Visit to a cleaning contractor, hand-over to engineering

The customer cleans chain shops, clinics and schools, and wants a small autonomous floor-cleaning robot that sweeps, vacuums and scrubs hard floors by itself. They would take 4,000 a year and place them with their own site teams. Those people are cleaners, not technicians. They must empty, rinse and refill the machine and change worn brushes without tools, often with only a watering can to hand. Now and then they push it by hand.

What they need:
- Aisles are narrow: at most 550 mm wide, 600 long and 700 high, everything included.
- At most 55 kg without water, as two people load it into a van.
- At least 300 mm scrubbed and dried in one pass, and at least 350 mm swept, right up to the wall on one side.
- 10 litres of water on board.
- 4.5 hours of work on a charge, then full again within 2.5 hours.
- At least 0.7 m/s, and ramps of 7 degrees with the water on board.
- It works among the public. It has to notice a touch, stop at stairs with 150 mm steps, and have a stop button. IEC 63327 applies.

Their charging docks are already on the walls and stay. Each has two sprung pads 30 mm apart, centred 215 mm above the floor, which reach 50 mm out from the dock and give 20 A.

Indoor use, wet floors, detergent, grit and hair every day.

Cost aim: 3,800 euros ex works, battery included.

On our side: we are a sheet-metal and plastics shop. There is one welding bench with one welder, and no stamping press. Final assembly is done with hand tools.

## Design

I start with the loads. The machine may weigh 55 kg empty; I aim for 48, so 58 kg with water. On a 7 degree ramp gravity pulls back with 58 × 9.81 × sin 7° = 69 N. The tools press on the floor with about 75 N, which at a friction of 0.5 drags 38 N, and rolling takes some 11 N more. The drive must push 118 N. At 0.8 m/s a collision carries ½ × 58 × 0.8² = 19 J.

**Where 10 litres and a battery go**

Water and battery decide the layout. Both water tanks could lift out at the top. But then 10 kg of clean water would stand some 400 mm up, where 240 is possible, and the machine would tip more easily. I put the clean tank low and fixed, from 178 to 304 mm, filled from a can through a drawer in the left flank and drained by a hose behind a side door. Only the waste tank and dust tank lift out, side by side under the lid. The battery hangs lowest, from 34 to 166 mm.

The clean tank is a closed hollow with shafts through it for a hose and two guide rods. Rotomoulded HDPE, 3.5 mm thick, makes that in one piece with a cheap tool.

**A frame one welder can keep up with**

4,000 a year is about 17 a day. A welded frame at 40 minutes each would need more than eleven hours of welding daily. So the frame is laser-cut, folded and screwed: a 4 mm base at 172 mm, a 4 mm ring at 383 mm, a bulkhead and a rear post between them, and two folded cradles below for wheels and battery. Only two gussets in the nose are welded.

The nose takes the blows. The sensors should have slowed the machine to 0.5 m/s by then, which leaves 7.3 J. If everything in the path gives 15 mm like a spring, the force peaks at 2 × 7.3 / 0.015, about 1 kN. At lip height that bends the base with 1,000 N × 131 mm = 131 Nm. Over the nose's 252 mm width, less three 4 mm screw holes, the 4 mm plate sees 205 MPa. S235 would leave too little, so the base is S355. The rest stays S235.

**Wheels beside the battery**

Each wheel needs 118 N × 0.0825 m / 2 = 4.9 Nm. A geared motor for that is about 120 mm long. Between cradle and battery I have 34 mm, and the width limit would add only 32. Hub motors fit inside the 165 mm wheels: 5.5 Nm rated, 12 peak, and 560°/s, which is 0.81 m/s. The fixed steel axle, M16 at its cradle end, has a bore for the motor's lead. With all 58 kg on one wheel, 569 N × 28 mm gives 66 MPa at the thread root. Two 6804 bearings, about 2.3 kN static each, share that load. The hub covers are die-cast A380, turned at the seats. A twin caster carries the front, and two ball rollers behind the axle catch the machine if it rears by about 9 degrees, just after the rear guard's flexible edge touches.

**Scrubbing, sweeping, drying**

A 300 mm disc would scrub, but it throws litter aside and needs 300 mm of length where two 60 mm rollers need 124. The machine would grow to 716 mm. I take two counter-rotating rollers, 330 long: bristles in front, microfibre behind. They stand in a cassette that slides out sideways through a hatch, with a litter tray above.

Two motors would be simpler, but the second adds a kilogram and another drive channel. The cost aim decides for one 120 W motor and a spur train: a 12-tooth pinion, two 71-tooth idlers and two 36-tooth gears. The paired idlers reverse one roller. The motor's 0.42 Nm becomes about 1.15 Nm at the rollers. The deck rests on them with 45 N; at a friction of 0.5 that takes 45 × 0.5 × 0.03 = 0.68 Nm. Gears and idlers are sintered. The pinion is hobbed and hardened, with a profile shift of 0.3 against undercut.

The deck is one aluminium extrusion, sawn to 347 mm. Its section already holds the cassette's track, the tray's shelf, the water gallery and the screw ports. A side brush of 88 mm radius on the right reaches 248 mm from the centre line, 11 beyond the rear guard, so it touches the wall first.

The squeegee is a 94 degree arc, 409 mm across its tips, so it still covers the wet track in a gentle bend. Deck and squeegee each hang on two rods in ball bushings, under identical 250 N screw actuators. At work the actuator's bar sinks clear and the tool floats on the floor. For travel it lifts 20 mm. One blower serves both squeegee and dust bag, with a valve in each branch; a second blower would cost more than two valves.

**Touch, stairs, stop**

The bumper runs on two 6 mm pins in acetal guides, in line with its lip. It moves 5 mm and trips two switches. Stopping 19 J in 5 mm would take nearly 4 kN, so it senses and does not cushion. Lidar and cameras must slow the machine first. Two beams in the bumper's corners look 20 degrees down and meet the floor about 220 mm ahead of the caster. They switch at 420 mm, which is a drop of 420 × sin 20° − 77 = 67 mm.

The stop button has two contacts. Each opens one of two relays in series and cuts every drive, while the computer stays on.

**Shells, wiring, service**

Vacuum-formed shells need cheaper tools, but sixteen mounting lugs would have to be glued on by hand. At this volume I mould panels, hood and lid in ABS and PC-ABS with the lugs in place. The boards stand on the bulkhead, behind a front panel that pulls off once two screws are loosened. Leads to the wheels and floor tools go down through grommets in the base; the lid's harness passes its hinge in a loop.

Assembly starts from the base: cradles, clean tank, wheels, lifts, then nose, deck and squeegee below. Bulkhead, boards, upper ring with tank well and blower follow, then the battery from below on its tray, the shells and the lid. The battery comes out again with six screws. Waste tank, dust tank, bag, cassette, side brush and squeegee come off by hand.

**Check against the brief**

- Size: met, within 600 × 550 × 700. 540 long, 554 over the bristles; 473 wide over the guard, 485 over the bristles; 617 high, about 676 with the handle raised.
- Mass: to be weighed. 48 kg empty as drawn, about 50 with the larger pack; the wheel brakes and touch edges must stay within the 5 kg left.
- Widths: 401 mm swept, met against 350, up to the wall on the right. 300 mm scrubbed isn't shown: the rollers span 330, the bristles only 229. Over the right-hand 101 mm only the cloth roller scrubs, as the bristles are trimmed there to clear the side brush. If that leaves dirt, the side brush must make room for bristles. Drying is to be tested.
- Water: 10 litres, met as drawn: 870 cm² × 119 mm = 10.35 litres in the clean tank. The waste tank reports full at about 7 litres, so it may need emptying before the clean tank is dry. At the pump's full 0.3 l/min the water lasts 33 minutes; long wet shifts need refills.
- Running time: missed at the blower's full power, and otherwise once the battery ages. A new one gives 25.6 V × 40 Ah / 225 W = 4.55 h, only 1 percent over the target, and ageing will eat that margin. The 225 W are a target: blower 150 W, rollers 0.68 Nm × 94 rad/s = 64 W and wheels 49 N × 0.8 m/s = 39 W make 253 W before losses, so the blower must run throttled. The pack must grow toward the 20 A × 2.5 h = 50 Ah that the dock can refill, at some 2 kg more. A quarter more capacity makes its 172 mm length 43 mm longer, and the roller deck and the rear lift leave only 13, so its room has to be worked out.
- Charging: met at 20 A after 4.5 hours of work, which take 225 W × 4.5 h / 25.6 V = 40 Ah: 40 Ah / 20 A = 2 h. A 50 Ah pack run flat needs all 2.5 h, and the slow end of its charge is still to be timed.
- Dock: met in place. The contacts are 30 mm apart, 215 mm up, and lie 33 mm inside the guard's rear edge, within the pads' 50 mm. The pack charges at about 29 V; the docks' voltage must be asked.
- Speed: met, 0.81 m/s against 0.7.
- Ramp: the motors' torque suffices, 4.9 of 5.5 Nm, but at the foot of a 7 degree ramp the rear guard clears the floor by only about 2 mm, and the raised squeegee's blades brush it. The squeegee must lift at least 3 mm higher; the guard's clearance and the grip on wet floors are to be tested.
- Touch: sensed at the front after about 2 mm, missed at the sides and rear. The sides from the bumper back, and the rear guard, need pressure-sensitive edges that stop the drives, thin enough for the side brush to reach the wall and the dock's pads the contacts, and high enough to stay off the floor at a ramp's foot. A push on the bumper's top edge lies 1.5 guide lengths above the pins, so jamming is to be tested.
- Stairs: missed in reverse. Ahead, a 150 mm step is seen; the braking distance is to be tested. Steps under 67 mm, or behind the machine, are not seen. Two more drop sensors must watch the floor behind and stop it in reverse.
- Stop button: met on the level, missed on a ramp: there the machine creeps on after it is pressed, until the wheels have their brakes.
- Tool-free care: met for emptying, rinsing, refilling, the side brush and the rollers. The rollers' cassette slides out by hand. A plain shoulder screw would take a hex key to free each roller from it, so these screws have 20 mm knurled heads for the fingers. They are still to be tested against working loose.
- IEC 63327: to be tested.
- Wet floors, detergent, grit and hair: not shown. Gears and wheel bearings are sealed, but seals, zinc coat and PC parts need an endurance test in them.
- Final assembly: hand tools do for screws and clips; a clamp to press in the lid's hinge inserts is still to be tried.
- Cost: not costed; the parts list must be priced against the 3,800 euros. The single roller motor, single blower, screwed frame and rotomoulded tank serve it.

Three points stay open. There is no parking brake: with power cut, relays short the motor windings, and I estimate a creep of 0.16 m/s down 8 degrees, so it must not be parked on a ramp. Each drive wheel needs a brake that springs shut without power, holds the full machine on 7 degrees and opens for pushing only while a hand holds its release; it will cost some running time. The dust bag holds only about 2.2 litres; the customer must say how much dust a shift brings. The handle's friction bands fold above 5 Nm / 0.097 m = 52 N, enough for pushing on the level with the machine switched on, but not up a ramp. A catch must hold it upright against well over the 69 + 11 = 80 N that a 7 degree ramp asks.

The larger pack, the higher squeegee lift, the touch edges, the rear drop sensors, the wheel brakes and the handle's catch are not in the model that follows. No release until all are made and tried, the larger pack and the brakes have their room, and the mass and load sums are redone.

design.py (build123d, millimetres) builds the pieces and their assembly, and ends with product, the parts list, where each made piece names the folder of its shop programs. Part 1 of 5:

FILE: design.py
"""It drives toward -y; its own left is +x."""
import math
from functools import cache

from build123d import *


# ---- Skin. A plan is: front y, front bow, front corner (x of centre, radius), side bow, rear corner (x of centre, radius), rear bow, rear y.
BODY = (-231, 520, 101, 85, 520, 98, 109, 260, 234)
SKIRT = (-265, 520, 150, 55, 3000, 97, 108, 260, 233)
COVE_TOP = (-229, 520, 101, 83, 640, 97, 100, 260, 225)
HOOD_TOP = (-213, 520, 84, 75, 1000, 114, 60, 260, 211)
LID_FOOT = (-221, 520, 84, 80, 1100, 116, 62, 260, 212)
LID_HEAD = (-217, 520, 82, 74, 1100, 112, 54, 260, 197)
WALL, THIN, SEAM = 3, 2.5, 1.5
FLANK_PROUD, LIP_PROUD = 2, 5
LIP_Z, LIP_TOP, BUMPER_TOP, COVE_Z, PANEL_Z, HOOD_Z, LID_Z = 32, 51, 108, 130, 132, 514, 517
SHOULDER = [(-240, 399), (-52, 453), (245, 498)]  # (y, z) of the seam under the hood
PANEL_END, REAR_HALF, ARCH_Z, BUMPER_HALF = -53, 120, 124, 191
CROWN_R, CROWN_Y, CROWN_Z = 1200, 60, 576
RECESS = (-77, 77, 438, 502)  # camera recess: x, x, z, z
OPTIC_X, OPTIC_Z, OPTIC_D = 52, 483, 23
LAMP_X, LAMP_Z, LAMP_FLOOR, LAMP_YAW = 117, 77, -238, 13
SCOOP_FLOOR, DROP_X = ((140, -248), (200, -204)), 161  # the corner sensors' pockets
DROP_DIP, DROP_D, DROP_FACE, DROP_SEAT = 20, 12, -3.5, -8.3  # the beam's angle below level, and the sensor's nose
DOOR_Y, DOOR_Z, FLAP_Z = (-2, 98), (56, 395), (397, 432)
DOOR_PEGS, FLAP_PEGS = [(y, z) for y in (28, 86) for z in (140, 374)], [(8, 414), (82, 414)]
PEG_SEAT, PEG_END = (-2.2, -4.2), -6  # from the flank's line: the faces that a socket grips, and its tip
CHUTE, CHUTE_END, CHUTE_STOP, CHUTE_SILL, FLAP_NOTCH = (20, 70, 400, 428), 156, (164, 45), 201, (89, 106, 404, 424)  # behind the flap
TAB_Y = -175
HATCH_PIN, HATCH_END, HATCH_SWING, HATCH_LUGS, FLANK_EYES, KNUCKLE = (-219, 5), 3.5, 175, (40, 117.4), (36, 122), 4
GUARD_Y, GUARD_R, GUARD_TIP, GUARD_Z = -32, 302, 22, (26, 118)
GUARD_PINS = [(-122, 165), (122, 165)]
LIDAR_Y, LIDAR_Z, CAP_Z, LIDAR_POST, HEIGHT = 95, 582, 585, 22, 617
GRIP_Y, HANDLE_FLOOR, HANDLE_PIVOT = -55, 558, (42, 568)
HANDLE_SWING, HANDLE_PIN, HANDLE_BORE, EYE_X, EYE_W, EYE_FOOT = 100, 6, 5.98, 12, 10, 2.5
EYES, HANDLE_TAIL = [(s * EYE_X, HANDLE_PIVOT[0]) for s in (-1, 1)], HANDLE_PIVOT[1] - HANDLE_FLOOR - EYE_FOOT
BUTTON_X, BUTTON_Z = 13, 532
STOP_AT, SCREEN_Y, CONSOLE_Z = (-90, 145), 160, 560
LINER_Z, HINGE_Y, HINGE_Z, HINGE_X, LEAF_Y, LEAF_T = 521, 220, 517.5, 53, 186, 4
LID_SWING, STAY_X, STAY_Y, STAY_DROP, STAY_T = 80, -154.6, (50, 100), 10, 1.5  # the stays' pins under hood and lid
stay_screws = lambda y: [(s * (STAY_X - 6.5), y - v) for s in (1, -1) for v in (12, 34)]
LATCH_POSTS, LATCH_HOOK, LATCH_HALF, LATCH_TRAVEL = (-204, -168), -150, 18, 5
LINER_SCREWS = [(s * x, y) for s in (-1, 1) for x, y in ((23, LATCH_POSTS[1]), (100, -175), (158, -20), (116, 158))] + stay_screws(STAY_Y[1])
BEAM, BEAM_HALF = (25, 20, 3), 160  # the channel under the handle: width, height, wall

# ---- Frame
PLATE, SHEET, LIGHT, BEND_R = 4, 4, 3, 4
BASE_Z, UPPER_Z, NOSE_Z, CRADLE_Z = 172, 383, 66, 30  # undersides
BASE_TOP, UPPER_TOP, NOSE_TOP = BASE_Z + PLATE, UPPER_Z + SHEET, NOSE_Z + SHEET
CRADLE_X, NOSE_WEB, NOSE_HALF, BULKHEAD_Y, CAMERA_WEB, POST_Y, BUMPER_WEB = 142, -164, 194, -147, -166, 218, -229
PANEL_STUDS, PANEL_SCREWS = [(x, -193, BASE_TOP) for x in (-104, 104)], [(x, -187, UPPER_TOP) for x in (-113, 113)]
PANEL_LUGS, STUD_SEAT = PANEL_STUDS + PANEL_SCREWS, 5.6
REAR_LUGS = [(s * x, y, z) for s in (-1, 1) for x, y, z in ((48, 215, BASE_TOP), (80, 205, UPPER_TOP))]
FLANK_LUGS = [(x, y, z) for x, y in ((198, -35), (148, 166)) for z in (BASE_Z - WALL, UPPER_TOP)]
CRADLE_SCREWS = [(s * 160, y) for s in (-1, 1) for y in (4, 30, 110, 136)]  # clear of the tyres' crowns
NOSE_SCREWS = [(s * x, y) for s in (-1, 1) for x, y in ((30, -180), (46, -201), (82, -201))]
NOSE_FLANGE, NOSE_EAR, GUSSET_X = -187, -208, 64
BULKHEAD_SCREWS = [(x, -160) for x in (-100, 0, 100)]
BULKHEAD_TOP_SCREWS = [(-118, -160), (118, -160)]
CAMERA_FOOT_SCREWS = [(-60, -146.5), (60, -146.5)]
POST_SCREWS, POST_FEET = [(-14, 205), (14, 205)], [(-27, 205), (27, 205)]
HOOD_SCREWS, KEEPER_Z = [(-26, -180), (26, -180)], HOOD_Z - WALL - LIGHT
HINGE_SCREWS = [(s * (HINGE_X - x), LEAF_Y) for s in (-1, 1) for x in (7, 21)]
LEAF_SCREWS = [(s * (HINGE_X + x), LEAF_Y) for s in (-1, 1) for x in (7, 21)]
BEZEL_SCREWS = [(-60, 458), (60, 458)]
SKIRT_SCREWS = [(186, -197), (186, -178)]
WELL_SCREWS = [(s * 161, y) for s in (-1, 1) for y in (-55, 110)]
BASE_GROMMETS = [(-147, -170), (147, -170), (0, -205)]
UPPER_GROMMETS = [(-174, -88), (-112, 180), (0, -203)]
GROMMET_D, TIE_MOUNT = 28, 3.5
BUMPER_PIN_X, BUMPER_PIN_Z, BUMPER_PIN_L, BUMPER_BOSS_Y, BUMPER_TRAVEL = 72, 43, 60, -246, 5
BUMPER_POSTS = [(s * x, z) for s in (-1, 1) for x, z in ((BUMPER_PIN_X, 56), (85, 80.5))]
BUMPER_BORE, POST_BORE = 16, 20  # depths of the cored holes
BOARD, BOARD_Y = (130, 84, 1.6), -151
BOARD_HOLES = [(x, y) for x in (-60, 60) for y in (-37, 37)]
BOARD_AT = {"Wheel": (72, 232), "Tool": (72, 324), "Power": (-72, 324), "Control": (-72, 232)}  # x, z
CONTACT_Z, SWITCH_Z = 215, 340

# ---- Running gear
AXLE_Y, WHEEL_D, TRACK, TYRE_W, RIM_D, RIM_BORE, HUB_PCD = 70, 165, 340, 44, 150, 138, 144
WHEEL_MID = TRACK / 2 - CRADLE_X  # from the cradle's face
AXLE_FLATS, AXLE_BORE, AXLE_SLOT, KEY_FLOOR, STATOR_SEAT, WHEEL_LEAD = 14, 8.5, 7, 10.2, 26, 5.4
CASTER_Y, CASTER_D, CASTER_TRAIL = -216, 50, 15
CASTER_SCREWS = [(x, CASTER_Y + y) for x in (-30, 30) for y in (-19, 19)]
GLIDE_AT, TIP_ROLLERS = (168, -192), [(-119, 180), (119, 180)]

# ---- Cleaning tools
BRUSH_AT, BRUSH_R, TUFTS = (-160, -196), 88, 8
ROLLER_D, ROLLER_L, ROLLER_X, ROLLER_Y = 60, 330, -12, (-120, -56)
ROLLER_Z = ROLLER_D / 2
DECK_X, DECK_TOP, DECK_PORTS, GALLERY = (-189, 158), 72, [(-22.5, 76), (-150, 112), (-161, 40)], (-69.5, 74)
TRAY_END, DECK_NOTCH, BRISTLE_START, BRISTLE_TRIM = -168, 84, -76, 8
LIP_T, LIP_GAP, INLET_GAP = 2, 2, 16  # the nozzle's rubber lips; they come 2 nearer the floor as the rollers bed in
RAIL_Y, RAIL_TOP = (-154.5, -24.5), 64.4  # 1 of play on each side and above, for the profile's tolerance and the wet nylon's swelling
DRIP_X, INLET_X, DUST_PORT = range(-152, 140, 40), -168, (-100, -46)
LIFT, DECK_SINK, SQUEEGEE_SINK, LIFT_Y, GUIDE_X, BUSH_L = 20, 6, 10, (-47, 190), 58, 55
BAR_Z = 92  # underside of the lift bars
BAR_TOP = BAR_Z + LIGHT
MODULE, GEAR_TEETH, IDLER_TEETH, PINION_TEETH, PINION_SHIFT, GEAR_W, GEAR_X = 0.8, 36, 71, 12, 0.3, 8, 176
IDLER_Y = tuple(sum(ROLLER_Y) / 2 + s * MODULE * IDLER_TEETH / 2 for s in (-1, 1))
IDLER_Z = ROLLER_Z + math.sqrt((MODULE * (GEAR_TEETH + IDLER_TEETH) / 2) ** 2 - (IDLER_Y[0] - ROLLER_Y[0]) ** 2)
PINION_Y, PINION_REACH = -46, MODULE * ((IDLER_TEETH + PINION_TEETH) / 2 + PINION_SHIFT)
PINION_Z = IDLER_Z + math.sqrt(PINION_REACH ** 2 - (PINION_Y - IDLER_Y[1]) ** 2)
MOTOR_SCREWS = [(10, 17), (-10, -17)]  # from the motor's axis
CASE_FLOOR, BEARING_X, CASE_RIM, COVER_X, CASE_FOOT = DECK_X[1] + THIN, DECK_X[1] + 3.5, 184.8, 186.2, 11
SEAT_608, SLIP_608, SEAT_6804 = 21.94, 22.05, 31.98
IDLER_PIN, PIN_SEAT, PIN_EYE, PIN_SHOULDER = 7.98, 7.93, 6, COVER_X - 0.2 - CASE_FLOOR  # 8 f7 for an ISO 3547 bush; its seats in case and cover
IDLER_AT, CASE_POSTS = [(y, IDLER_Z) for y in IDLER_Y], [(-148, 24), (-28, 24), (-24, 102), (-151.5, 91)]
SQUEEGEE_R, SQUEEGEE_W, SQUEEGEE_ARC, SQUEEGEE_TOP, BLADE = 279.5, 25, 94, 38, (2.5, 34)
on_squeegee = lambda x: (x, GUARD_Y + math.sqrt(SQUEEGEE_R ** 2 - x ** 2))
SQUEEGEE_PORT, THUMB_SCREWS = on_squeegee(92), [on_squeegee(-30), on_squeegee(30)]
TRAILERS, TRAILER_D, TRAILER_TRAIL, BLADE_LEAN = [(-34, 203), (34, 203)], 25, 8, 3  # the squeegee's casters land when its blades have leant over by 3
TRAILER_AXLE = BLADE_LEAN + TRAILER_D / 2

# ---- Water and air
HOSE_BORE, HOSE_CUFF, HOSE_D, HOSE_PASS_Y = 25, 23.6, 30, 194
CLEAN_Z, TANK_PADS = BASE_TOP + 2, [(x, y) for x in (-160, 0, 160) for y in (-78, 40)]
CLEAN_TOP, CLEAN_WALL, FILLER_AT, FILLER_TOP, OUTLET_AT = 304, 3.5, (177, 40), 386, (110, -112)
FILLER_BORE, NECK_D, DRAIN_AT = 27, 36, (184, 10)
VENT_AT, VENT_PIPE = (176, -5), (13, 16, 157)  # bore, outside, length: it ends above the funnel's rim
EMPTY_AT, FULL_AT = (62, -88), (25, 455)  # level sensors: x, y under the clean tank; x, z before the waste tank, below the float's shut-off
BAIL_Y, BAIL_Z, BAIL_D = 11, 489, 12
WELL_Z, TANK_Z, TANK_TOP, TANK_Y = 306, 311, 503, (-136, 158)
WASTE_X, DUST_X = (-48, 148), (-148, -52)
WASTE_IN, WASTE_OUT, DUST_OUT = (92, 122), (-4, 126), (-100, 122)
BLOWER_AT, DUCT_Z, EXHAUST_AT, EXHAUST_Z = (-54, 134), 282, (-88, 189), 247
MUFFLER, MUFFLER_Y, MUFFLER_WALL = (-114, -65, BASE_TOP + 0.5, 239), (230, 169), 2  # x, x, z, z at its mouth
VALVE_BODY, VALVE_BORE = 28, 20
valve_screws = lambda at: [(at[0] + u, at[1]) for u in (-26, 26)]
PUMP_X, VALVE_X, WATER_Z = 10, -80, 158
COMPUTER_AT, SPEAKER_AT = (-182, 26), (159, -104)

# ---- Features. Sketch planes: "z" takes (x, y), "x" takes (y, z), "y" takes (x, z); levels are true coordinates.
PLANES = {"z": Plane.XY, "x": Plane.YZ, "y": Plane.XZ}
UP, DOWN, LEFT, RIGHT, FRONT, BACK = (0, 0, 1), (0, 0, -1), (1, 0, 0), (-1, 0, 0), (0, -1, 0), (0, 1, 0)
tan = lambda degrees: math.tan(math.radians(degrees))
polar = lambda r, degrees: (r * math.cos(math.radians(degrees)), r * math.sin(math.radians(degrees)))


def level(at, axis="z"):
    return PLANES[axis].offset(-at if axis == "y" else at)


def outline(points):
    """A closed sketch through corners (u, v) or (u, v, radius)."""
    marks = []
    for before, here, after in zip([points[-1], *points], points, [*points[1:], points[0]]):
        p, r = Vector(*here[:2]), here[2] if len(here) > 2 else 0
        a, b = (Vector(*before[:2]) - p).normalized(), (Vector(*after[:2]) - p).normalized()
        half = math.radians(a.get_angle(b)) / 2
        marks.append([p + a * (r / math.tan(half)), p + (a + b).normalized() * (r / math.sin(half) - r), p + b * (r / math.tan(half))] if r else [p])
    edges = []
    for here, after in zip(marks, [*marks[1:], marks[0]]):
        if len(here) == 3:
            edges.append(Edge.make_three_point_arc(*here))
        if (after[0] - here[-1]).length > 1e-6:
            edges.append(Edge.make_line(here[-1], after[0]))
    return Wire(edges)


def oblong(u0, u1, v0, v1, r=0):
    return [(u0, v0, r), (u1, v0, r), (u1, v1, r), (u0, v1, r)]


def both_sides(points):
    """A symmetric outline from its +x half."""
    return [*points, *[(-p[0], *p[1:]) for p in reversed(points)]]


def prism(sketch, start, end, axis="z"):
    face = Face(sketch if isinstance(sketch, Wire) else outline(sketch))
    return Solid.extrude(level(start, axis) * face, level(end, axis).origin - level(start, axis).origin)


def block(u0, u1, v0, v1, start, end, r=0, draft=0, axis="z"):
    """A pad of these sizes at start, which narrows toward end by its draft."""
    if not draft:
        return prism(oblong(u0, u1, v0, v1, r), start, end, axis)
    d = abs(end - start) * tan(draft)
    far = oblong(u0 + d, u1 - d, v0 + d, v1 - d, max(r - d, 0.3) if r else 0)
    return Solid.make_loft([level(start, axis) * outline(oblong(u0, u1, v0, v1, r)), level(end, axis) * outline(far)], ruled=True)


def rod(u, v, d, start, end, draft=0, axis="z"):
    """A round boss or hole of diameter d at start."""
    a, b = (level(at, axis).from_local_coords((u, v)) for at in (start, end))
    place, length = Plane(a, z_dir=b - a), abs(end - start)
    return Solid.make_cone(d / 2, d / 2 - length * tan(draft), length, place) if draft else Solid.make_cylinder(d / 2, length, place)


def turned(profile, arc=360):
    """A profile (r, z) revolved about z; a part turn lies evenly about +y."""
    solid = Solid.revolve(Plane.XZ * Face(outline(profile)), arc, Axis.Z)
    return solid.rotate(Axis.Z, 90 - arc / 2) if arc < 360 else solid


def cut(*tools):
    add(list(tools), mode=Mode.SUBTRACT)


def keep(tool):
    add(tool, mode=Mode.INTERSECT)


def holes(points, d, start, end, axis="z"):
    cut(*[rod(p[0], p[1], d, start, end, axis=axis) for p in points])


def ph_socket(pins, at, out, row):
    """The pocket for a JST PH plug."""
    cut(Plane(at, x_dir=row, z_dir=out).location * block(-pins - 1, pins + 1, -2.35, 2.35, -4.5, 0))


def plan_arcs(sizes, inset=0):
    """The eight tangent arcs of a plan, anticlockwise from the front bow: centre, radius, from and to in degrees."""
    front, bow, fx, fr, side, rx, rr, stern, rear = sizes
    nose, tail = Vector(0, front + bow), Vector(0, rear - stern)
    f = Vector(fx, nose.Y - math.sqrt((bow - fr) ** 2 - fx ** 2))
    b = Vector(rx, tail.Y + math.sqrt((stern - rr) ** 2 - rx ** 2))
    span, way = (b - f).length, (b - f).normalized()
    along = ((side - fr) ** 2 - (side - rr) ** 2 + span ** 2) / (2 * span)
    s = f + way * along + Vector(-way.Y, way.X) * math.sqrt((side - fr) ** 2 - along ** 2)
    a = [math.degrees(math.atan2(v.Y, v.X)) for v in (f - nose, f - s, b - s, b - tail)]
    left = [(f, fr, a[0], a[1]), (s, side, a[1], a[2]), (b, rr, a[2], a[3])]
    right = [(Vector(-c.X, c.Y), r, 180 - to, 180 - start) for c, r, start, to in reversed(left)]
    return [(c, r - inset, start, to) for c, r, start, to in [(nose, bow, -180 - a[0], a[0]), *left, (tail, stern, a[3], 180 - a[3]), *right]]


def plan(sizes, inset=0, z=0):
    return Wire([Edge.make_three_point_arc(*[c + Vector(*polar(r, t), z) for t in (a, (a + b) / 2, b)]) for c, r, a, b in plan_arcs(sizes, inset)])


def flank_x(y, sizes=BODY):
    centre, r = plan_arcs(sizes)[2][:2]
    return centre.X + math.sqrt(r ** 2 - (y - centre.Y) ** 2)


def column(sizes, inset, z0, z1):
    return prism(plan(sizes, inset), z0, z1)


# ---- Skin: the bodies that the shells are cut from
def shoulder_z(y):
    arc = Edge.make_three_point_arc(*SHOULDER)
    return arc.arc_center.Y + math.sqrt(arc.radius ** 2 - (y - arc.arc_center.X) ** 2)


def under_shoulder(rise=0):
    a, m, b = [(y, z + rise) for y, z in SHOULDER]
    rest = [b, (400, b[1]), (400, -50), (-400, -50), (-400, a[1]), a]
    return prism(Wire([Edge.make_three_point_arc(a, m, b), *[Edge.make_line(p, q) for p, q in zip(rest, rest[1:])]]), -400, 400, "x")


def plan_points(sizes):
    """Points round a plan, each with its outward direction, from the middle of the rear bow."""
    points = [(c + Vector(*polar(r, t)), Vector(*polar(1, t)))
              for (c, r, a, b), count in zip(plan_arcs(sizes), (8, 4, 9, 4, 6, 4, 9, 4)) for t in [a + (b - a) * k / count for k in range(count)]]
    return points[28:] + points[:28]


@cache
def hood_sections(inset):
    """Loops from the shoulder seam up to the top: hollow over the nose, nearly straight at the rear."""
    foot, head = plan_points(BODY), plan_points(HOOD_TOP)
    steps = [0]
    for (p, _), (q, _) in zip(foot, [*foot[1:], foot[0]]):
        steps.append(steps[-1] + (q - p).length)
    loops = []
    for share in (0, 0.25, 0.5, 0.75, 1):
        points = []
        for (p, out), (q, _) in zip(foot, head):
            z0 = shoulder_z(p.Y) + SEAM
            s = share * (HOOD_Z - inset - z0) / (HOOD_Z - z0)
            hollow = 0.15 + 0.6 * (BODY[-1] - p.Y) / (BODY[-1] - BODY[0])
            lean = (p - q).dot(out) * (1 + hollow * (1 - 2 * s)) / (HOOD_Z - z0)
            points.append(p + (q - p) * (s + hollow * s * (1 - s)) - out * (inset * math.hypot(1, lean)) + Vector(0, 0, z0 + s * (HOOD_Z - z0)))
        loops.append(Wire([Edge.make_spline(points, periodic=True, parameters=steps)]))
        if not share:
            floor = Wire([Edge.make_spline([Vector(p.X, p.Y, 300) for p in points], periodic=True, parameters=steps)])
    return floor, loops


def hood_body(inset):
    floor, loops = hood_sections(inset)
    faces = [Face(floor), *Shell.make_loft([floor, loops[0]], ruled=True).faces(), *Shell.make_loft(loops).faces(), Face(loops[-1])]
    return Solid(Shell(faces)).fix()


def skirt_body(inset, z0=LIP_Z, z1=BUMPER_TOP):
    """Bumper and skirts, with the lip along their lower edge."""
    rows = [(inset - LIP_PROUD, z0), (inset - LIP_PROUD, LIP_TOP - inset / 2), (inset, LIP_TOP + 4 - inset / 2), (inset, z1)]
    return Solid.make_loft([plan(SKIRT, *row) for row in rows], ruled=True)


def cove_body(inset):
    """The hollow ledge that rises from the bumper to the front panel."""
    rows = [(0, 0), (0.33, 3), (0.62, 7.5), (0.85, 13.5), (1, 20), (1.08, 27)]  # share of the way in, rise
    edge = BUMPER_TOP + 2 - 0.7 * inset
    loops = [plan([a + (b - a) * share if k != 4 else 1 / (1 / a + (1 / b - 1 / a) * share) for k, (a, b) in enumerate(zip(SKIRT, COVE_TOP))], inset, edge + rise)
             for share, rise in rows]
    floor = plan(SKIRT, inset, BUMPER_TOP - 40)
    faces = [Face(floor), *Shell.make_loft([floor, loops[0]], ruled=True).faces(), *Shell.make_loft(loops).faces(), Face(loops[-1])]
    return Solid(Shell(faces)).fix()


def crown(inset):
    return Solid.make_sphere(CROWN_R - inset, Plane((0, CROWN_Y, CROWN_Z - CROWN_R), x_dir=(0, 0, -1), z_dir=(1, 0, 0)))


def tee(grow):
    """The handle's outline."""
    return both_sides([(100 + grow, GRIP_Y - 11 - grow, 9 + grow), (100 + grow, GRIP_Y + 11 + grow, 9 + grow), (22 + grow, GRIP_Y + 11 + grow, 14 - grow),
                       (22 + grow, HANDLE_PIVOT[0] + 12 + grow)])


def lid_body(inset, z0=LID_Z):
    """The crowned lid, with the lidar's pedestal and the wells of handle, screen and stop button."""
    band = Solid.make_loft([plan(LID_FOOT, inset, LID_Z - 2), plan(LID_HEAD, inset, CROWN_Z + 4)], ruled=True)
    half, top = 34 - inset, CROWN_Z + 2
    wells = [Solid.make_loft([level(HANDLE_FLOOR - inset) * outline(tee(1.5 + inset)), level(top) * outline(tee(2.5 + inset))], ruled=True),
             block(-52 - inset, 52 + inset, SCREEN_Y - 25 - inset, SCREEN_Y + 25 + inset, CONSOLE_Z - inset, top, 5 + inset, -2),
             rod(*STOP_AT, 36 + 2 * inset, CONSOLE_Z - inset, top, -8),
             *[block(x - 22 - inset, x + 22 + inset, GRIP_Y - inset, GRIP_Y + 33 + inset, HANDLE_FLOOR - 11 - inset, top, 7 + inset, -3)
               for x in (-63, 63)]]  # finger room under the grip
    pedestal = block(-half, half, LIDAR_Y - half, LIDAR_Y + half, CROWN_Z - 10, LIDAR_Z - inset, 18 - inset, 8)
    dome = band & crown(inset)
    dome = dome.fillet(4 - inset, dome.faces().filter_by(GeomType.SPHERE).edges())
    return (dome.cut(*wells).fuse(pedestal)) & block(-300, 300, -300, 300, z0, 700)


SCREW_FORK, SNAP_FORK = [(45, 10), (-6, 8, 2), (-6, 2.4, 1), (2.2, 2.2, 2.1)], [(45, 10), (-6, 6, 1), (-6, 3.4), (-2.5, 2.4), (16, 2.2, 2.1)]


def lug(x, y, z, way, half=SCREW_FORK):
    """A forked, drafted lug that reaches in from a shell, which lies toward way (degrees), to the M4 screw or the stud at x, y."""
    fork = half + [(u, -v, *rest) for u, v, *rest in reversed(half)]
    wedge = [(-7, 0.1), (53, -0.5), (53, WALL + 0.5), (-7, WALL - 0.1)]
    return Location((x, y, z), way) * (prism(fork, -1, WALL + 1) & prism(wedge, -11, 11, "y"))


def make_front_panel(drilled=True):
    """Its lower forks snap onto fixed studs. With the two upper screws loosened it pulls off forward, and bares fuses and boards."""
    with BuildPart() as part:
        add(column(BODY, 0, PANEL_Z - 1, 470))
        cut(column(BODY, WALL, 0, 500))
        add([lug(*at, -90, SNAP_FORK if at in PANEL_STUDS else SCREW_FORK) & column(BODY, 1, 0, 500) for at in PANEL_LUGS])
        if drilled:
            holes(PANEL_STUDS, STUD_SEAT, BASE_Z, BASE_TOP + 2 * WALL)
        keep(under_shoulder(-0.5))
        keep(prism([(-240, PANEL_Z - 0.5), (PANEL_END, PANEL_Z + 1.5), (PANEL_END, 500), (-240, 500)], -300, 300, "x"))
    return part.part


def knuckles(levels, way):
    """The hatch hinge's eyes, built on the left; their wall lies ahead of the pin (-1) or behind it (1)."""
    x, y = -HATCH_PIN[0], HATCH_PIN[1]
    web = [(x - 5.5, y + way * SEAM), (x - 5.5, y + way * 13), (x + 2.5, y + way * 2.3), (x, y + way * SEAM)]
    return [rod(x, y, 7, z, z + KNUCKLE) + prism(web, z, z + KNUCKLE) for z in levels]


def door_pocket(grow=0):
    return block(DOOR_Y[0] - 1 - grow, DOOR_Y[1] + 1 + grow, DOOR_Z[0] - 1 - grow, FLAP_Z[1] + 1 + grow, 180, 240, 9 + grow, axis="x")


def chute_body(grow, end=CHUTE_END):
    y0, y1, z0, z1 = CHUTE
    return block(y0 - grow, y1 + grow, z0 - grow, z1 + grow, 214, end, 3 + grow, 0.55, "x")


def peg_counterbores():
    return [rod(y, z, 10.4, flank_x(y) + PEG_SEAT[0], 240, axis="x") for y, z in DOOR_PEGS + FLAP_PEGS]


def flank(side, drilled=True):
    """Built on the left. Its lower edge rises over the squeegee; the right one is notched for the hatch."""
    front = PANEL_END + SEAM
    foot = [(front, LIP_Z)] if side > 0 else [(front, PANEL_Z), (HATCH_END + 2 * SEAM, PANEL_Z), (HATCH_END + 2 * SEAM, LIP_Z)]
    with BuildPart() as part:
        add(column(BODY, -FLANK_PROUD, LIP_Z - 1, 520))
        cut(column(BODY, WALL - FLANK_PROUD, 0, 530))
        add([lug(*at, 0) & column(BODY, 0, 0, 500) for at in FLANK_LUGS])
        keep(prism([*foot, (106, LIP_Z, 20), (118, ARCH_Z + 8, 10), (150, ARCH_Z + 8, 10), (160, ARCH_Z, 10), (260, ARCH_Z), (260, 520), (front, 520)], REAR_HALF,
                   300, "x"))
        keep(under_shoulder(-0.5))
        cut(prism([(210.3, front - 1), (215, front + 13), (230, front + 13), (230, front - 1)], 0, 520))  # bevel toward the panel
        if side > 0:
            add((column(BODY, 0.5, 0, 500) - column(BODY, 3, 0, 500)) & door_pocket(THIN))
            add((chute_body(THIN + 0.2, CHUTE_SILL - 13) & column(BODY, 1, 0, 500)) - block(0, 100, 390, CHUTE[2] + 4, 180, CHUTE_SILL, axis="x"))  # the chute's sleeve
            add([rod(y, z, 13, flank_x(y) - 1, flank_x(y) + PEG_SEAT[1], 15, "x") for y, z in DOOR_PEGS + FLAP_PEGS])
            cut(door_pocket() - column(BODY, 0.5, 0, 500), *peg_counterbores(), chute_body(0.2, 180), block(8, 16, 185, 300, 180, 240, 3, axis="x"),
                block(FLAP_NOTCH[0] - 1, DOOR_Y[1], *FLAP_NOTCH[2:], 180, 240, 4, axis="x"))
            holes([(DRAIN_AT[1], WATER_Z + 2)], 18, 180, 240, "x")  # the drain hose plugs in behind the door
            holes(DOOR_PEGS + FLAP_PEGS, 7, 180, 240, "x")
        else:
            add(knuckles(FLANK_EYES, 1))
            if drilled:
                holes([(-HATCH_PIN[0], HATCH_PIN[1])], 3, 30, 130)
    return part.part


def make_left_flank():
    return flank(1)


def mirrored(shape):
    with BuildPart() as part:
        add(shape.mirror(Plane.YZ))
    return part.part


def make_right_flank(drilled=True):
    return mirrored(flank(-1, drilled))


def door(corners, pegs, slot=None):
    with BuildPart() as part:
        add(column(BODY, -FLANK_PROUD, 0, 500) - column(BODY, 0.5, 0, 500))
        keep(prism(corners, 180, 240, "x"))
        for y, z in pegs:
            add([rod(y, z, 4, flank_x(y), flank_x(y) + PEG_SEAT[1], axis="x"), rod(y, z, 4, flank_x(y) + PEG_SEAT[1], flank_x(y) + PEG_END, 20, "x")])
        if slot:
            cut(block(*slot, 180, 240, 4, axis="x"))
    return part.part


def make_side_door():
    """Its slot shows the water level and takes a finger; the drain lies behind it."""
    return door([(DOOR_Y[0], DOOR_Z[0], 8), (DOOR_Y[1], DOOR_Z[0], 8), (DOOR_Y[1], DOOR_Z[1]), (DOOR_Y[0], DOOR_Z[1])], DOOR_PEGS, (5, 19, 179, 388))


def make_filler_flap(drilled=True):
    """A drawer. Pulled out, its open chute takes water from a can and sheds it into the funnel."""
    y0, y1, z0, z1 = CHUTE
    with BuildPart() as part:
        add(door([(DOOR_Y[0], FLAP_Z[0]), (DOOR_Y[1], FLAP_Z[0]), (DOOR_Y[1], FLAP_Z[1], 6), (DOOR_Y[0], FLAP_Z[1], 8)], FLAP_PEGS, FLAP_NOTCH))
        add((chute_body(0) - block(y0 + 3, y1 - 3, z0 + 3, z1 + 9, 214, CHUTE_END - 1, 1, -0.55, "x")) & column(BODY, 0, 0, 500))
        if drilled:
            holes([CHUTE_STOP], 3.2, z0 - 1, z0 + 4)
    return part.part


def make_rear_cover():
    with BuildPart() as part:
        add(column(BODY, -FLANK_PROUD, ARCH_Z, 520))
        cut(column(BODY, WALL - FLANK_PROUD, 0, 530))
        add([lug(*at, 90) & column(BODY, 0, 0, 500) for at in REAR_LUGS])
        keep(block(SEAM - REAR_HALF, REAR_HALF - SEAM, 150, 300, 0, 530))
        keep(under_shoulder(-0.5))
        cut(block(-31, 31, CONTACT_Z - 16, CONTACT_Z + 16, 200, 250, 4, axis="y"), block(-15, 15, SWITCH_Z - 12, SWITCH_Z + 12, 200, 250, 4, axis="y"))
        middle = sum(MUFFLER[:2]) / 2  # the exhaust's grille, and its twin for cooling air
        cut(*[block(x + u, x + u + 20, z - 2.5, z + 2.5, 190, 250, 1.5, axis="y") for x in (middle, -middle) for u in (-21.5, 1.5) for z in range(185, 234, 8)])
    return part.part


def bumper_body(inset, z0=LIP_Z, z1=BUMPER_TOP):
    """The bumper's face with the pockets of its lamps and corner sensors."""
    lamp = block(LAMP_X - 21 - inset, LAMP_X + 21 + inset, LAMP_Z - 16 - inset, LAMP_Z + 16 + inset, LAMP_FLOOR + inset, -275, 4 + inset, -1, "y")
    scoop = block(148 - inset, 180 + inset, LAMP_Z - 15 - inset, LAMP_Z + 15 + inset, -222 + inset, -275, 3 + inset, -1, "y")
    scoop &= prism([*[(x, y + 1.2 * inset) for x, y in SCOOP_FLOOR], (200, -280), (140, -280)], 0, 200)
    return skirt_body(inset, z0, z1).cut(lamp, scoop, lamp.mirror(Plane.YZ), scoop.mirror(Plane.YZ))


def make_bumper():
    with BuildPart() as part:
        add(bumper_body(0, LIP_Z - 1))
        cut(bumper_body(WALL, 0, 120))
        keep(block(-BUMPER_HALF, BUMPER_HALF, -300, -190, 0, 200))
        keep(prism([(-280, LIP_Z + 0.5), (-190, LIP_Z - 0.5), (-190, 200), (-280, 200)], -300, 300, "x"))
        for side in (-1, 1):
            add(rod(side * BUMPER_PIN_X, BUMPER_PIN_Z, 12, BUMPER_BOSS_Y, -270, -1, "y") & skirt_body(1))
            holes([(side * BUMPER_PIN_X, BUMPER_PIN_Z)], 6, BUMPER_BOSS_Y, BUMPER_BOSS_Y - 6, "y")
            cut(rod(side * BUMPER_PIN_X, BUMPER_PIN_Z, 5.6, BUMPER_BOSS_Y, BUMPER_BOSS_Y - BUMPER_BORE, 1, "y"))
            cut(block(*sorted(side * (DROP_X + u) for u in (-8.7, 6.9)), LAMP_Z - 9.4, LAMP_Z + 9.4, -240, -222, 1, 0.6, "y"))  # drop sensor
            holes([(side * LAMP_X, LAMP_Z)], 5.2, LAMP_FLOOR - 1, LAMP_FLOOR + 4, "y")
            frame = block(*sorted((side * 93, side * 183)), LAMP_Z - 18.5, LAMP_Z + 18.5, -280, -200, 6, axis="y")
            cut(frame - column(SKIRT, 0.7, 0, 200))
        for at in BUMPER_POSTS:  # hollow stop posts
            tip = BUMPER_WEB - BUMPER_TRAVEL
            add((rod(*at, 8.5, tip, -270, -0.6, "y") & column(SKIRT, 1, 0, 200)) - rod(*at, 5, tip, tip - POST_BORE, 0.6, "y"))
        cut(block(-25, 25, LAMP_Z - 18, LAMP_Z + 18, -263.5, -270, 5, axis="y"), block(-20, 20, LAMP_Z - 13, LAMP_Z + 15, -255, -270, 3, axis="y"))
    return part.part


def cove_seam(gap):
    """All that lies ahead of the slanted seams between the coves."""
    return prism(both_sides([(300, -400), (300, -259 + gap), (100, -189 + gap)]), 0, 200)


def make_front_cove():
    with BuildPart() as part:
        add(cove_body(0) - cove_body(THIN))
        keep(block(-BUMPER_HALF, BUMPER_HALF, -300, 0, BUMPER_TOP, COVE_Z))
        keep(cove_seam(-2))
    return part.part


def make_left_cove():
    with BuildPart() as part:
        add(Pos(0, 0, 0.5) * (cove_body(0) - cove_body(THIN)))
        keep(block(100, 300, -300, PANEL_END - THIN - 0.2, BUMPER_TOP + 0.5, COVE_Z))
        cut(cove_seam(BUMPER_TRAVEL - 1.6))
    return part.part


def make_right_cove():
    return mirrored(make_left_cove())


def hatch_body(inset, z0=LIP_Z, z1=COVE_Z):
    """Skirt ahead, flank behind."""
    step = PANEL_END - THIN + inset * THIN / WALL
    return skirt_body(inset, z0, z1).fuse(column(BODY, inset - FLANK_PROUD, z0, z1) & block(0, 300, step, 100, 0, 300))


def skirt(body, end):
    with BuildPart() as part:
        add(body(0, LIP_Z, COVE_Z) - body(WALL, 0, 140))
        keep(block(BUMPER_HALF + SEAM, 300, -300, end, 0, 200))
        cut(block(0, 300, -300, PANEL_END - THIN if end > PANEL_END else 0, BUMPER_TOP + 0.5, 200))
        cut(block(TAB_Y - 8, TAB_Y + 24, LIP_Z - 1, LIP_TOP + 3, 209.5, 230, axis="x"))  # flat for the pull tab
        holes([(TAB_Y, 41)], 5, 200, 220, "x")
    return part.part


def make_left_skirt():
    with BuildPart() as part:
        add(skirt(skirt_body, PANEL_END))
        add([lug(*at, NOSE_TOP, 0) & column(SKIRT, 1, 0, 200) for at in SKIRT_SCREWS])
    return part.part


def make_hatch(drilled=True):
    x, y = -HATCH_PIN[0], HATCH_PIN[1]
    with BuildPart() as part:
        add(skirt(hatch_body, HATCH_END))
        add(knuckles(HATCH_LUGS, -1))
        add(rod(-184, NOSE_Z + 2, 14, NOSE_HALF + 0.5, 203.5, -1, "x"))
        cut(rod(-184, NOSE_Z + 2, 10.1, NOSE_HALF, NOSE_HALF + 3, axis="x"), rod(-184, NOSE_Z + 2, 8, NOSE_HALF, 201.5, 2, "x"))
        if drilled:
            holes([(x, y)], 3.3, HATCH_LUGS[0] - 0.5, 125)
    return mirrored(part.part)


def make_pull_tab():
    with BuildPart() as part:
        add(block(-6, 6, -9, 9, 0, 4, 3, 1))
        fillet(part.edges().group_by(Axis.Z)[-1], 1.2)
        add(rod(0, 0, 4.9, 0, -3))
        holes([(0, 0)], 2.4, -3, 1.5)
    return part.part


def make_sensor_window():
    with BuildPart() as part:
        with BuildSketch():
            RectangleRounded(49, 35, 4.5)
        extrude(amount=1.5)
    return part.part


LENS_SEAT = Plane((0, 0, 12), x_dir=(1, 0, -tan(LAMP_YAW)), z_dir=(tan(LAMP_YAW), 0, 1))


def reflector_body(inset):
    return Solid.make_loft([level(inset) * outline(oblong(-7 + inset, 7 - inset, -6 + inset, 6 - inset, 1)),
                            LENS_SEAT.offset(inset / 2 - 1.5) * outline(oblong(-20 + inset, 20 - inset, -15.3 + inset, 15.3 - inset, 4)),
                            LENS_SEAT.offset(inset / 10) * outline(oblong(-20.5 + inset, 20.5 - inset, -15.5 + inset, 15.5 - inset, 4))], ruled=True)


def make_reflector():
    with BuildPart() as part:
        add(reflector_body(0))
        cut(reflector_body(1.7))
        holes([(0, 0)], 5.2, -1, 3)
    return part.part


def make_lamp_lens():
    with BuildPart() as part:
        with BuildSketch():
            RectangleRounded(41, 31, 4)
        extrude(amount=1.5)
    return part.part


SPEAKER_HOLES = [(-143 + 8.6 * i + 4.3 * (j % 2) - 1.1 * j, 503 - 4.3 * j) for j in range(13) for i in range(8 - j % 2) if (i, j) not in ((0, 0), (0, 12), (7, 12))]


def make_hood():
    with BuildPart() as part:
        outer, inner = hood_sections(0)[1], hood_sections(WALL)[1]
        rim = Shell.make_loft([outer[0], inner[0]], ruled=True)
        add(Solid(Shell([*Shell.make_loft(outer).faces(), *rim.faces(), *Shell.make_loft(inner).faces(), Face(outer[-1]), Face(inner[-1])])).fix())
        cut(block(DUST_X[0] - 3, WASTE_X[1] + 3, TANK_Y[0] - 3, TANK_Y[1] + 3, HOOD_Z - WALL - 0.5, 520, 40))  # the tanks lift out here
        cut(block(-LATCH_HALF - 2, LATCH_HALF + 2, LATCH_HOOK - 6, -130, 509, 520, 2), block(-11, 11, 182, 201, HOOD_Z - WALL - 0.5, 520, 6))  # latch, lid harness
        cut(block(STAY_X - 2.4, 2.4 - STAY_X, STAY_Y[0] - 4, STAY_Y[1] + 15, 509, 520, 2))
        holes(HOOD_SCREWS + HINGE_SCREWS + stay_screws(STAY_Y[0]), 4.5, 510, 520)
        holes(PANEL_SCREWS, 12, HOOD_Z - WALL - 0.5, 520)  # the front panel's screws are loosened from here, to reach the boards
        cut(block(*RECESS, -250, -190, 9, axis="y"))
        holes(SPEAKER_HOLES, 3, 145, 220, "x")
    return part.part


def bezel_body(inset):
    """The camera recess, grown by inset: a brow that looks down, a deep slot beneath."""
    x0, x1, z0, z1 = RECESS
    edge = 2.3 - inset
    side = [(-240, 420), (-180 + inset, 420), (-180 + inset, 466 + inset), (-199 + inset, 467 + inset), (-213 + inset, 505 + inset), (-240, 510)]
    return block(x0 + edge, x1 - edge, z0 + edge, z1 - edge, -226, -170, 6.7 + inset, 1, "y") & prism(side, -100, 100, "x")


def make_bezel():
    with BuildPart() as part:
        add(bezel_body(2))
        add([rod(*at, 6.5, -179, CAMERA_WEB, 1, "y") for at in BEZEL_SCREWS] + [rod(0, BEZEL_SCREWS[0][1], 3.6, -179, CAMERA_WEB, 1, "y")])
        cut(bezel_body(0))
        keep(hood_body(0.8))
        holes([(x, OPTIC_Z) for x in (-OPTIC_X, OPTIC_X)], OPTIC_D + 0.6, -220, -190, "y")
        cut(block(-15.3, 15.3, 476.7, 495.3, -220, -190, 2, axis="y"), block(-66.4, 66.4, 442, 449.4, -185, -175, 2, axis="y"))
        holes(BEZEL_SCREWS, 2.3, CAMERA_WEB, -178, "y")
    return part.part


def make_lid():
    with BuildPart() as part:
        add(lid_body(0))
        cut(lid_body(WALL, LID_Z - 1))
        add([rod(*at, 8.5, LINER_Z + THIN, CROWN_Z, -0.5) & crown(1.5) for at in LINER_SCREWS + LEAF_SCREWS])
        add([block(x - 0.6, x + 0.6, y, HINGE_Y, LINER_Z + THIN, CROWN_Z, draft=-0.5) & lid_body(1.5) for x, y in LEAF_SCREWS])  # gussets behind the hinges
        add([block(x - 0.9, x + 0.9, HANDLE_PIVOT[0] - 15, HANDLE_PIVOT[0] + 15, HANDLE_FLOOR - WALL, CROWN_Z, draft=-0.5) & crown(1.5)
             for x in (s * (BEAM_HALF - u) for s in (-1, 1) for u in (3, 10))])  # seats of the handle's beam
        cut(*[rod(*at, 5, LINER_Z + THIN, CROWN_Z, 0.5) & crown(WALL) for at in LINER_SCREWS + LEAF_SCREWS])
        cut(block(-143, 143, -150, 193, 530, 580, 85) - block(-141.5, 141.5, -148.5, 191.5, 530, 580, 83.5) - crown(0.7))  # styling seam
        cut(*[block(x - 9, x + 9, BUTTON_Z - 6.5, BUTTON_Z + 6.5, -230, -213, 4, axis="y") for x in (-BUTTON_X, BUTTON_X)])
        cut(block(-19, 19, -230, -210, LID_Z - 1, LINER_Z + 0.5, draft=2),
            *[block(x - 29, x + 29, 192, 230, LID_Z - 1, LINER_Z + 0.5, draft=2) for x in (-HINGE_X, HINGE_X)])
        holes([(0, LIDAR_Y)], 42, LIDAR_Z - 4, LIDAR_Z + 1)
        holes([(x, LIDAR_Y + y) for x in (-LIDAR_POST, LIDAR_POST) for y in (-LIDAR_POST, LIDAR_POST)], 3.4, LIDAR_Z - 3.5, LIDAR_Z + 1)
        holes([STOP_AT], 16.2, CONSOLE_Z - 4, CONSOLE_Z + 1)  # 16 mm panel hole
        holes(EYES, 5.3, HANDLE_FLOOR - 4, HANDLE_FLOOR + 1)
        cut(block(-42, 42, SCREEN_Y - 17, SCREEN_Y + 17, CONSOLE_Z - 4, CONSOLE_Z + 1, 3))
    return part.part


def handle_body(inset):
    top = CROWN_Z + 1 - inset
    body = Solid.make_loft([level(HANDLE_FLOOR - inset) * outline(tee(-inset)), level(top) * outline(tee(-inset - 0.35))], ruled=True)
    return body.fillet(6 - inset, [e for e in body.edges().group_by(Axis.Z)[-1] if e.center().Y < HANDLE_PIVOT[0]])


def handle_side(inset):
    """The handle seen along its pin. The tail leans, so that it lands flat on the eyes' feet when the handle is raised"""
    (y, z), r, high = HANDLE_PIVOT, HANDLE_TAIL - inset, 30
    heel = y + r * tan(HANDLE_SWING / 2)
    return prism([(-100, HANDLE_FLOOR), (y - 4, HANDLE_FLOOR), (y - 3.5, z - r), (heel, z - r, r), (heel - high * tan(HANDLE_SWING - 90), z - r + high),
                  (-100, z - r + high)], -120, 120, "x")


def make_handle(drilled=True):
    y, z = HANDLE_PIVOT
    with BuildPart() as part:
        add(handle_body(0) - handle_body(WALL))
        add([block(*sorted((s * (EYE_X + EYE_W / 2 + 0.2), s * 20)), y - 7, y + 10, CROWN_Z - 1.5, z - HANDLE_TAIL - 1, draft=1)
             for s in (-1, 1)])  # seats of the pin
        keep(handle_side(0))
        if drilled:
            holes([HANDLE_PIVOT], HANDLE_BORE, -30, 30, "x")
    return part.part


def make_lidar_cap(drilled=True):
    high = HEIGHT - CAP_Z
    posts = [(x, y) for x in (-LIDAR_POST, LIDAR_POST) for y in (-LIDAR_POST, LIDAR_POST)]
    with BuildPart() as part:
        add(block(-29.5, 29.5, -29.5, 29.5, high - 9, high, 12, 1))
        fillet(part.edges().group_by(Axis.Z)[-1], 2.5)
        cut(block(-27, 27, -27, 27, high - 9, high - 2.5, 22, 4))
        add([rod(*at, 5, 0, high - 2, -1) for at in posts])
        if drilled:
            holes(posts, 3, 0, 8)
            holes(posts, 2.5, 0, 10)
    return part.part


def make_lidar_foot():
    """The bright plate on the pedestal that the cap's posts stand on."""
    with BuildPart() as part:
        with BuildSketch():
            RectangleRounded(63, 63, 15.5)
            Circle(21, mode=Mode.SUBTRACT)
            with GridLocations(2 * LIDAR_POST, 2 * LIDAR_POST, 2, 2):
                Circle(1.7, mode=Mode.SUBTRACT)
        extrude(amount=CAP_Z - LIDAR_Z)
    return part.part


def guard_body(inset, z0=GUARD_Z[0]):
    def loop(inset, z):
        r, tip = GUARD_R - inset, GUARD_TIP - inset
        centre = Vector(0, GUARD_Y, z) + Vector(*polar(GUARD_R - GUARD_TIP, 40))
        a, m, b = [centre + Vector(*polar(tip, t)) for t in (-90, -25, 40)]
        flip = lambda p: Vector(-p.X, p.Y, p.Z)
        return Wire([Edge.make_three_point_arc(a, m, b), Edge.make_three_point_arc(b, (0, GUARD_Y + r, z), flip(b)), Edge.make_three_point_arc(flip(b), flip(m), flip(a)),
                     Edge.make_line(flip(a), a)])
    body = Solid.make_loft([loop(inset, z0), loop(inset + 1.6, GUARD_Z[1] - inset)], ruled=True)
    return body.fillet(3 - inset, body.edges().group_by(Axis.Z)[-1])


def make_guard():
    """Two forks clip it onto pins under the base."""
    top = GUARD_Z[1]
    with BuildPart() as part:
        add(guard_body(0) - guard_body(THIN, GUARD_Z[0] - 1))
        cut(Solid.make_loft([plan(BODY, -FLANK_PROUD - 1, 0), plan(BODY, -FLANK_PROUD - 2.5, 130)], ruled=True), block(-199, 199, 0, 140, 0, 130))
        for x, y in GUARD_PINS:
            add(block(x - 13, x + 13, y - 7, 218, top - THIN, top, 2))
            add([block(x + u - 1.1, x + u + 1.1, y - 5, 270, top - 1, top - 13, draft=1) & guard_body(0.9) for u in (-11.5, 11.5)])
            cut(prism([(x + u, y + v) for u, v in both_sides([(5, -8), (2.9, -3), (2.9, 26)])], top - 4, top + 1), rod(x, y, 7.1, top - 4, top + 1))
    return part.part


def make_lid_liner():
    top = LINER_Z + THIN
    with BuildPart() as part:
        add(column(LID_FOOT, 5.6, LINER_Z, top))
        add([block(-150, 150, y - 0.9, y + 0.9, top, top + 8, draft=1) for y in (-110, 10)] + [block(x - 0.9, x + 0.9, -185, y - 8, top, top + 8, draft=1) for x,
            y in LEAF_SCREWS])
        add([rod(0, y, 6, SLIDER_Z, top + 6) for y in LATCH_POSTS])
        add([block(-32, 32, LATCH_POSTS[1] + v - 0.9, LATCH_POSTS[1] + v + 0.9, top, top + 8, draft=1) for v in (-6, 6)])  # bridge from the latch to the lid's bosses
        add(block(-5.4, 5.4, LATCH_HOOK + 7, LATCH_HOOK + 20, LINER_Z, 510, draft=0.6) - block(-3.3, 3.3, LATCH_HOOK, LATCH_HOOK + 18, LINER_Z, 509,
            draft=-0.6))  # spring pocket
        holes([(0, y) for y in LATCH_POSTS], 2.3, SLIDER_Z, top + 6)
        holes(LINER_SCREWS + LEAF_SCREWS, 4.5, LINER_Z, top)
        cut(block(-11, 11, 180, 199, LINER_Z, top, 6))
    return part.part


def make_handle_beam():
    """It carries the handle's pull out to the lid's side walls."""
    wide, high, wall = BEAM
    with BuildPart() as part:
        add(prism(both_sides([(wide / 2, 0), (wide / 2, -high), (wide / 2 - wall, -high), (wide / 2 - wall, -wall)]), -BEAM_HALF, BEAM_HALF, "x"))
        holes([(x, 0) for x, _ in EYES], 5.5, -wall, 0)
    return part.part


def make_hinge_leaf():
    reach = HINGE_Y - LEAF_Y
    with BuildPart() as part:
        with BuildSketch(Plane.YZ):
            Circle(6)
            with Locations((0, HOOD_Z - HINGE_Z)):
                Rectangle(reach + 12, LEAF_T, align=(Align.MAX, Align.MIN))
            Circle(4, mode=Mode.SUBTRACT)
        extrude(amount=13.5, both=True)
        holes([(-7, -reach), (7, -reach)], 4.5, -5, 5)
    return part.part


# ---- Frame of bent sheet. A fold line runs along one face; the metal lies on its left.
CRADLE_HALF, CRADLE_FOOT, BATTERY_HALF, BATTERY_Z = 78, 46, 104, CRADLE_Z + PLATE
CRADLE_FOLD = [(BATTERY_HALF + 2, BATTERY_Z), (CRADLE_X, BATTERY_Z), (CRADLE_X, BASE_Z - PLATE), (CRADLE_X + 28, BASE_Z - PLATE)]
NOSE_FOLD = [(-245, NOSE_Z), (NOSE_WEB, NOSE_Z), (NOSE_WEB, BASE_Z), (NOSE_EAR, BASE_Z)]
BULKHEAD_FOLD = [(-168, BASE_TOP), (BULKHEAD_Y + SHEET, BASE_TOP), (BULKHEAD_Y + SHEET, UPPER_Z), (-168, UPPER_Z)]
POST_FOLD = [(196, BASE_TOP), (POST_Y + SHEET, BASE_TOP), (POST_Y + SHEET, UPPER_Z), (196, UPPER_Z)]
CAMERA_FOLD = [(-189, KEEPER_Z - SHEET), (CAMERA_WEB, KEEPER_Z - SHEET), (CAMERA_WEB, UPPER_TOP), (-139.5, UPPER_TOP)]

HINGE_FOLD = [(195, HOOD_Z - WALL), (168, HOOD_Z - WALL), (168, UPPER_TOP), (215, UPPER_TOP)]
BUMPER_FOLD = [(BUMPER_WEB, 102), (BUMPER_WEB, NOSE_TOP), (-203, NOSE_TOP)]
LATCH_T, COVER_T, BAR_T = 2, 1.5, 2
SLIDER_Z = LINER_Z - LATCH_T - 0.4  # end of the latch's posts
LATCH_FOLD = [(LATCH_HOOK - 9.5, KEEPER_Z - 1.8), (LATCH_HOOK + 2, KEEPER_Z - 13.3), (LATCH_HOOK + 2, LINER_Z - 0.2), (-220, LINER_Z - 0.2)]
BUMPER_FOOT_SCREWS = [(-44, -214), (44, -214)]
BUMPER_PINS = [(-BUMPER_PIN_X, BUMPER_PIN_Z), (BUMPER_PIN_X, BUMPER_PIN_Z)]
SWITCH_X, BLOCK_EARS, BLOCK_FLANGE = 44, [(-14.5, 17), (14.5, 17)], 4
BLOCK_SCREWS = [(x + u, BUMPER_WEB + v) for x, _ in BUMPER_PINS for u, v in BLOCK_EARS]
LIFT_SCREWS = [(x, y) for y in LIFT_Y for x in (-28, 28)]
GUIDES = [(x, y) for y in LIFT_Y for x in (-GUIDE_X, GUIDE_X)]
GUIDE_SCREWS = [(x, y + v) for x, y in GUIDES for v in (-14.5, 14.5)]
WATER_SCREWS = [(x, OUTLET_AT[1] + v) for x in (PUMP_X, VALVE_X) for v in (-19, 19)]
BATTERY_SCREWS = [(x, y) for x in (-80, 80) for y in (15, 130)]
TRAY_SCREWS = [(x, AXLE_Y + v) for x in (-117, 117) for v in (-34, 0, 34)]
COMPUTER_SCREWS = [(COMPUTER_AT[0] - 18, COMPUTER_AT[1] + v) for v in (-40, 30)]
SPEAKER_SCREWS = [(SPEAKER_AT[0] + 15, SPEAKER_AT[1] + v) for v in (-14, 14)]


def folded(line, half, t=SHEET, r=BEND_R, axis="x"):
    """A strip 2 x half wide, bent along the fold line."""
    points = [Vector(*p) for p in line]
    ways = [(b - a).normalized() for a, b in zip(points, points[1:])]
    near, far = [], []
    for p, a, b in zip(points, [ways[0], *ways], [*ways, ways[-1]]):
        turn, q = a.cross(b).Z, p + Vector(-a.Y - b.Y, a.X + b.X) * (t / (1 + a.dot(b)))
        radii = (0, 0) if abs(turn) < 1e-9 else (r + t, r) if turn > 0 else (r, r + t)
        near.append((p.X, p.Y, radii[0]))
        far.append((q.X, q.Y, radii[1]))
    return prism(near + far[::-1], -half, half, axis)


def shell_lugs(low):
    return [p for p in PANEL_LUGS + REAR_LUGS + [(s * x, y, z) for s in (-1, 1) for x, y, z in FLANK_LUGS] if (p[2] < UPPER_Z) == low]


def lug_notches(low):
    ways = lambda p: -90 if p in PANEL_LUGS else 90 if p in REAR_LUGS else 180 * (p[0] < 0)
    return [Location(p, ways(p)) * block(7, 60, -10.5, 10.5, -10, 10, 1) for p in shell_lugs(low)]


def make_base_plate():
    with BuildPart() as part:
        add(column(BODY, 6, BASE_Z, BASE_TOP))
        cut(*lug_notches(True))
        holes(shell_lugs(True) + CRADLE_SCREWS + BULKHEAD_SCREWS + POST_FEET + LIFT_SCREWS + GUIDE_SCREWS + WATER_SCREWS, 4, BASE_Z, BASE_TOP)
        holes(GUARD_PINS + NOSE_SCREWS, 5.5, BASE_Z, BASE_TOP)
        holes(GUIDES, 12, BASE_Z, BASE_TOP)
        holes(BASE_GROMMETS + [OUTLET_AT, DRAIN_AT], GROMMET_D, BASE_Z, BASE_TOP)
        holes([EMPTY_AT], 31, BASE_Z, BASE_TOP)
        holes([DUST_PORT], HOSE_D + 8, BASE_Z, BASE_TOP)
        cut(block(WASTE_IN[0] - 19, WASTE_IN[0] + 19, HOSE_PASS_Y - 22, 260, BASE_Z, BASE_TOP, 15))
    return part.part


def make_upper_frame():
    with BuildPart() as part:
        add(column(BODY, 6, UPPER_Z, UPPER_TOP))
        cut(block(DUST_X[0] - 3, WASTE_X[1] + 3, TANK_Y[0] - 3, TANK_Y[1] + 3, UPPER_Z, UPPER_TOP, 42))
        holes(shell_lugs(False) + CAMERA_FOOT_SCREWS + WELL_SCREWS + COMPUTER_SCREWS + SPEAKER_SCREWS, 4, UPPER_Z, UPPER_TOP)
        holes(BULKHEAD_TOP_SCREWS + POST_SCREWS, 4.5, UPPER_Z, UPPER_TOP)
        cut(*lug_notches(False))
        holes([FILLER_AT], 38, UPPER_Z, UPPER_TOP)
        holes([VENT_AT], 18, UPPER_Z, UPPER_TOP)
        holes(UPPER_GROMMETS, GROMMET_D, UPPER_Z, UPPER_TOP)
        cut(*[block(x - 8, x + 8, *sorted((y * 0.96, y * 1.3)), UPPER_Z, UPPER_TOP, 6) for x, y, z in REAR_LUGS if z == BASE_TOP])  # for the driver
    return part.part
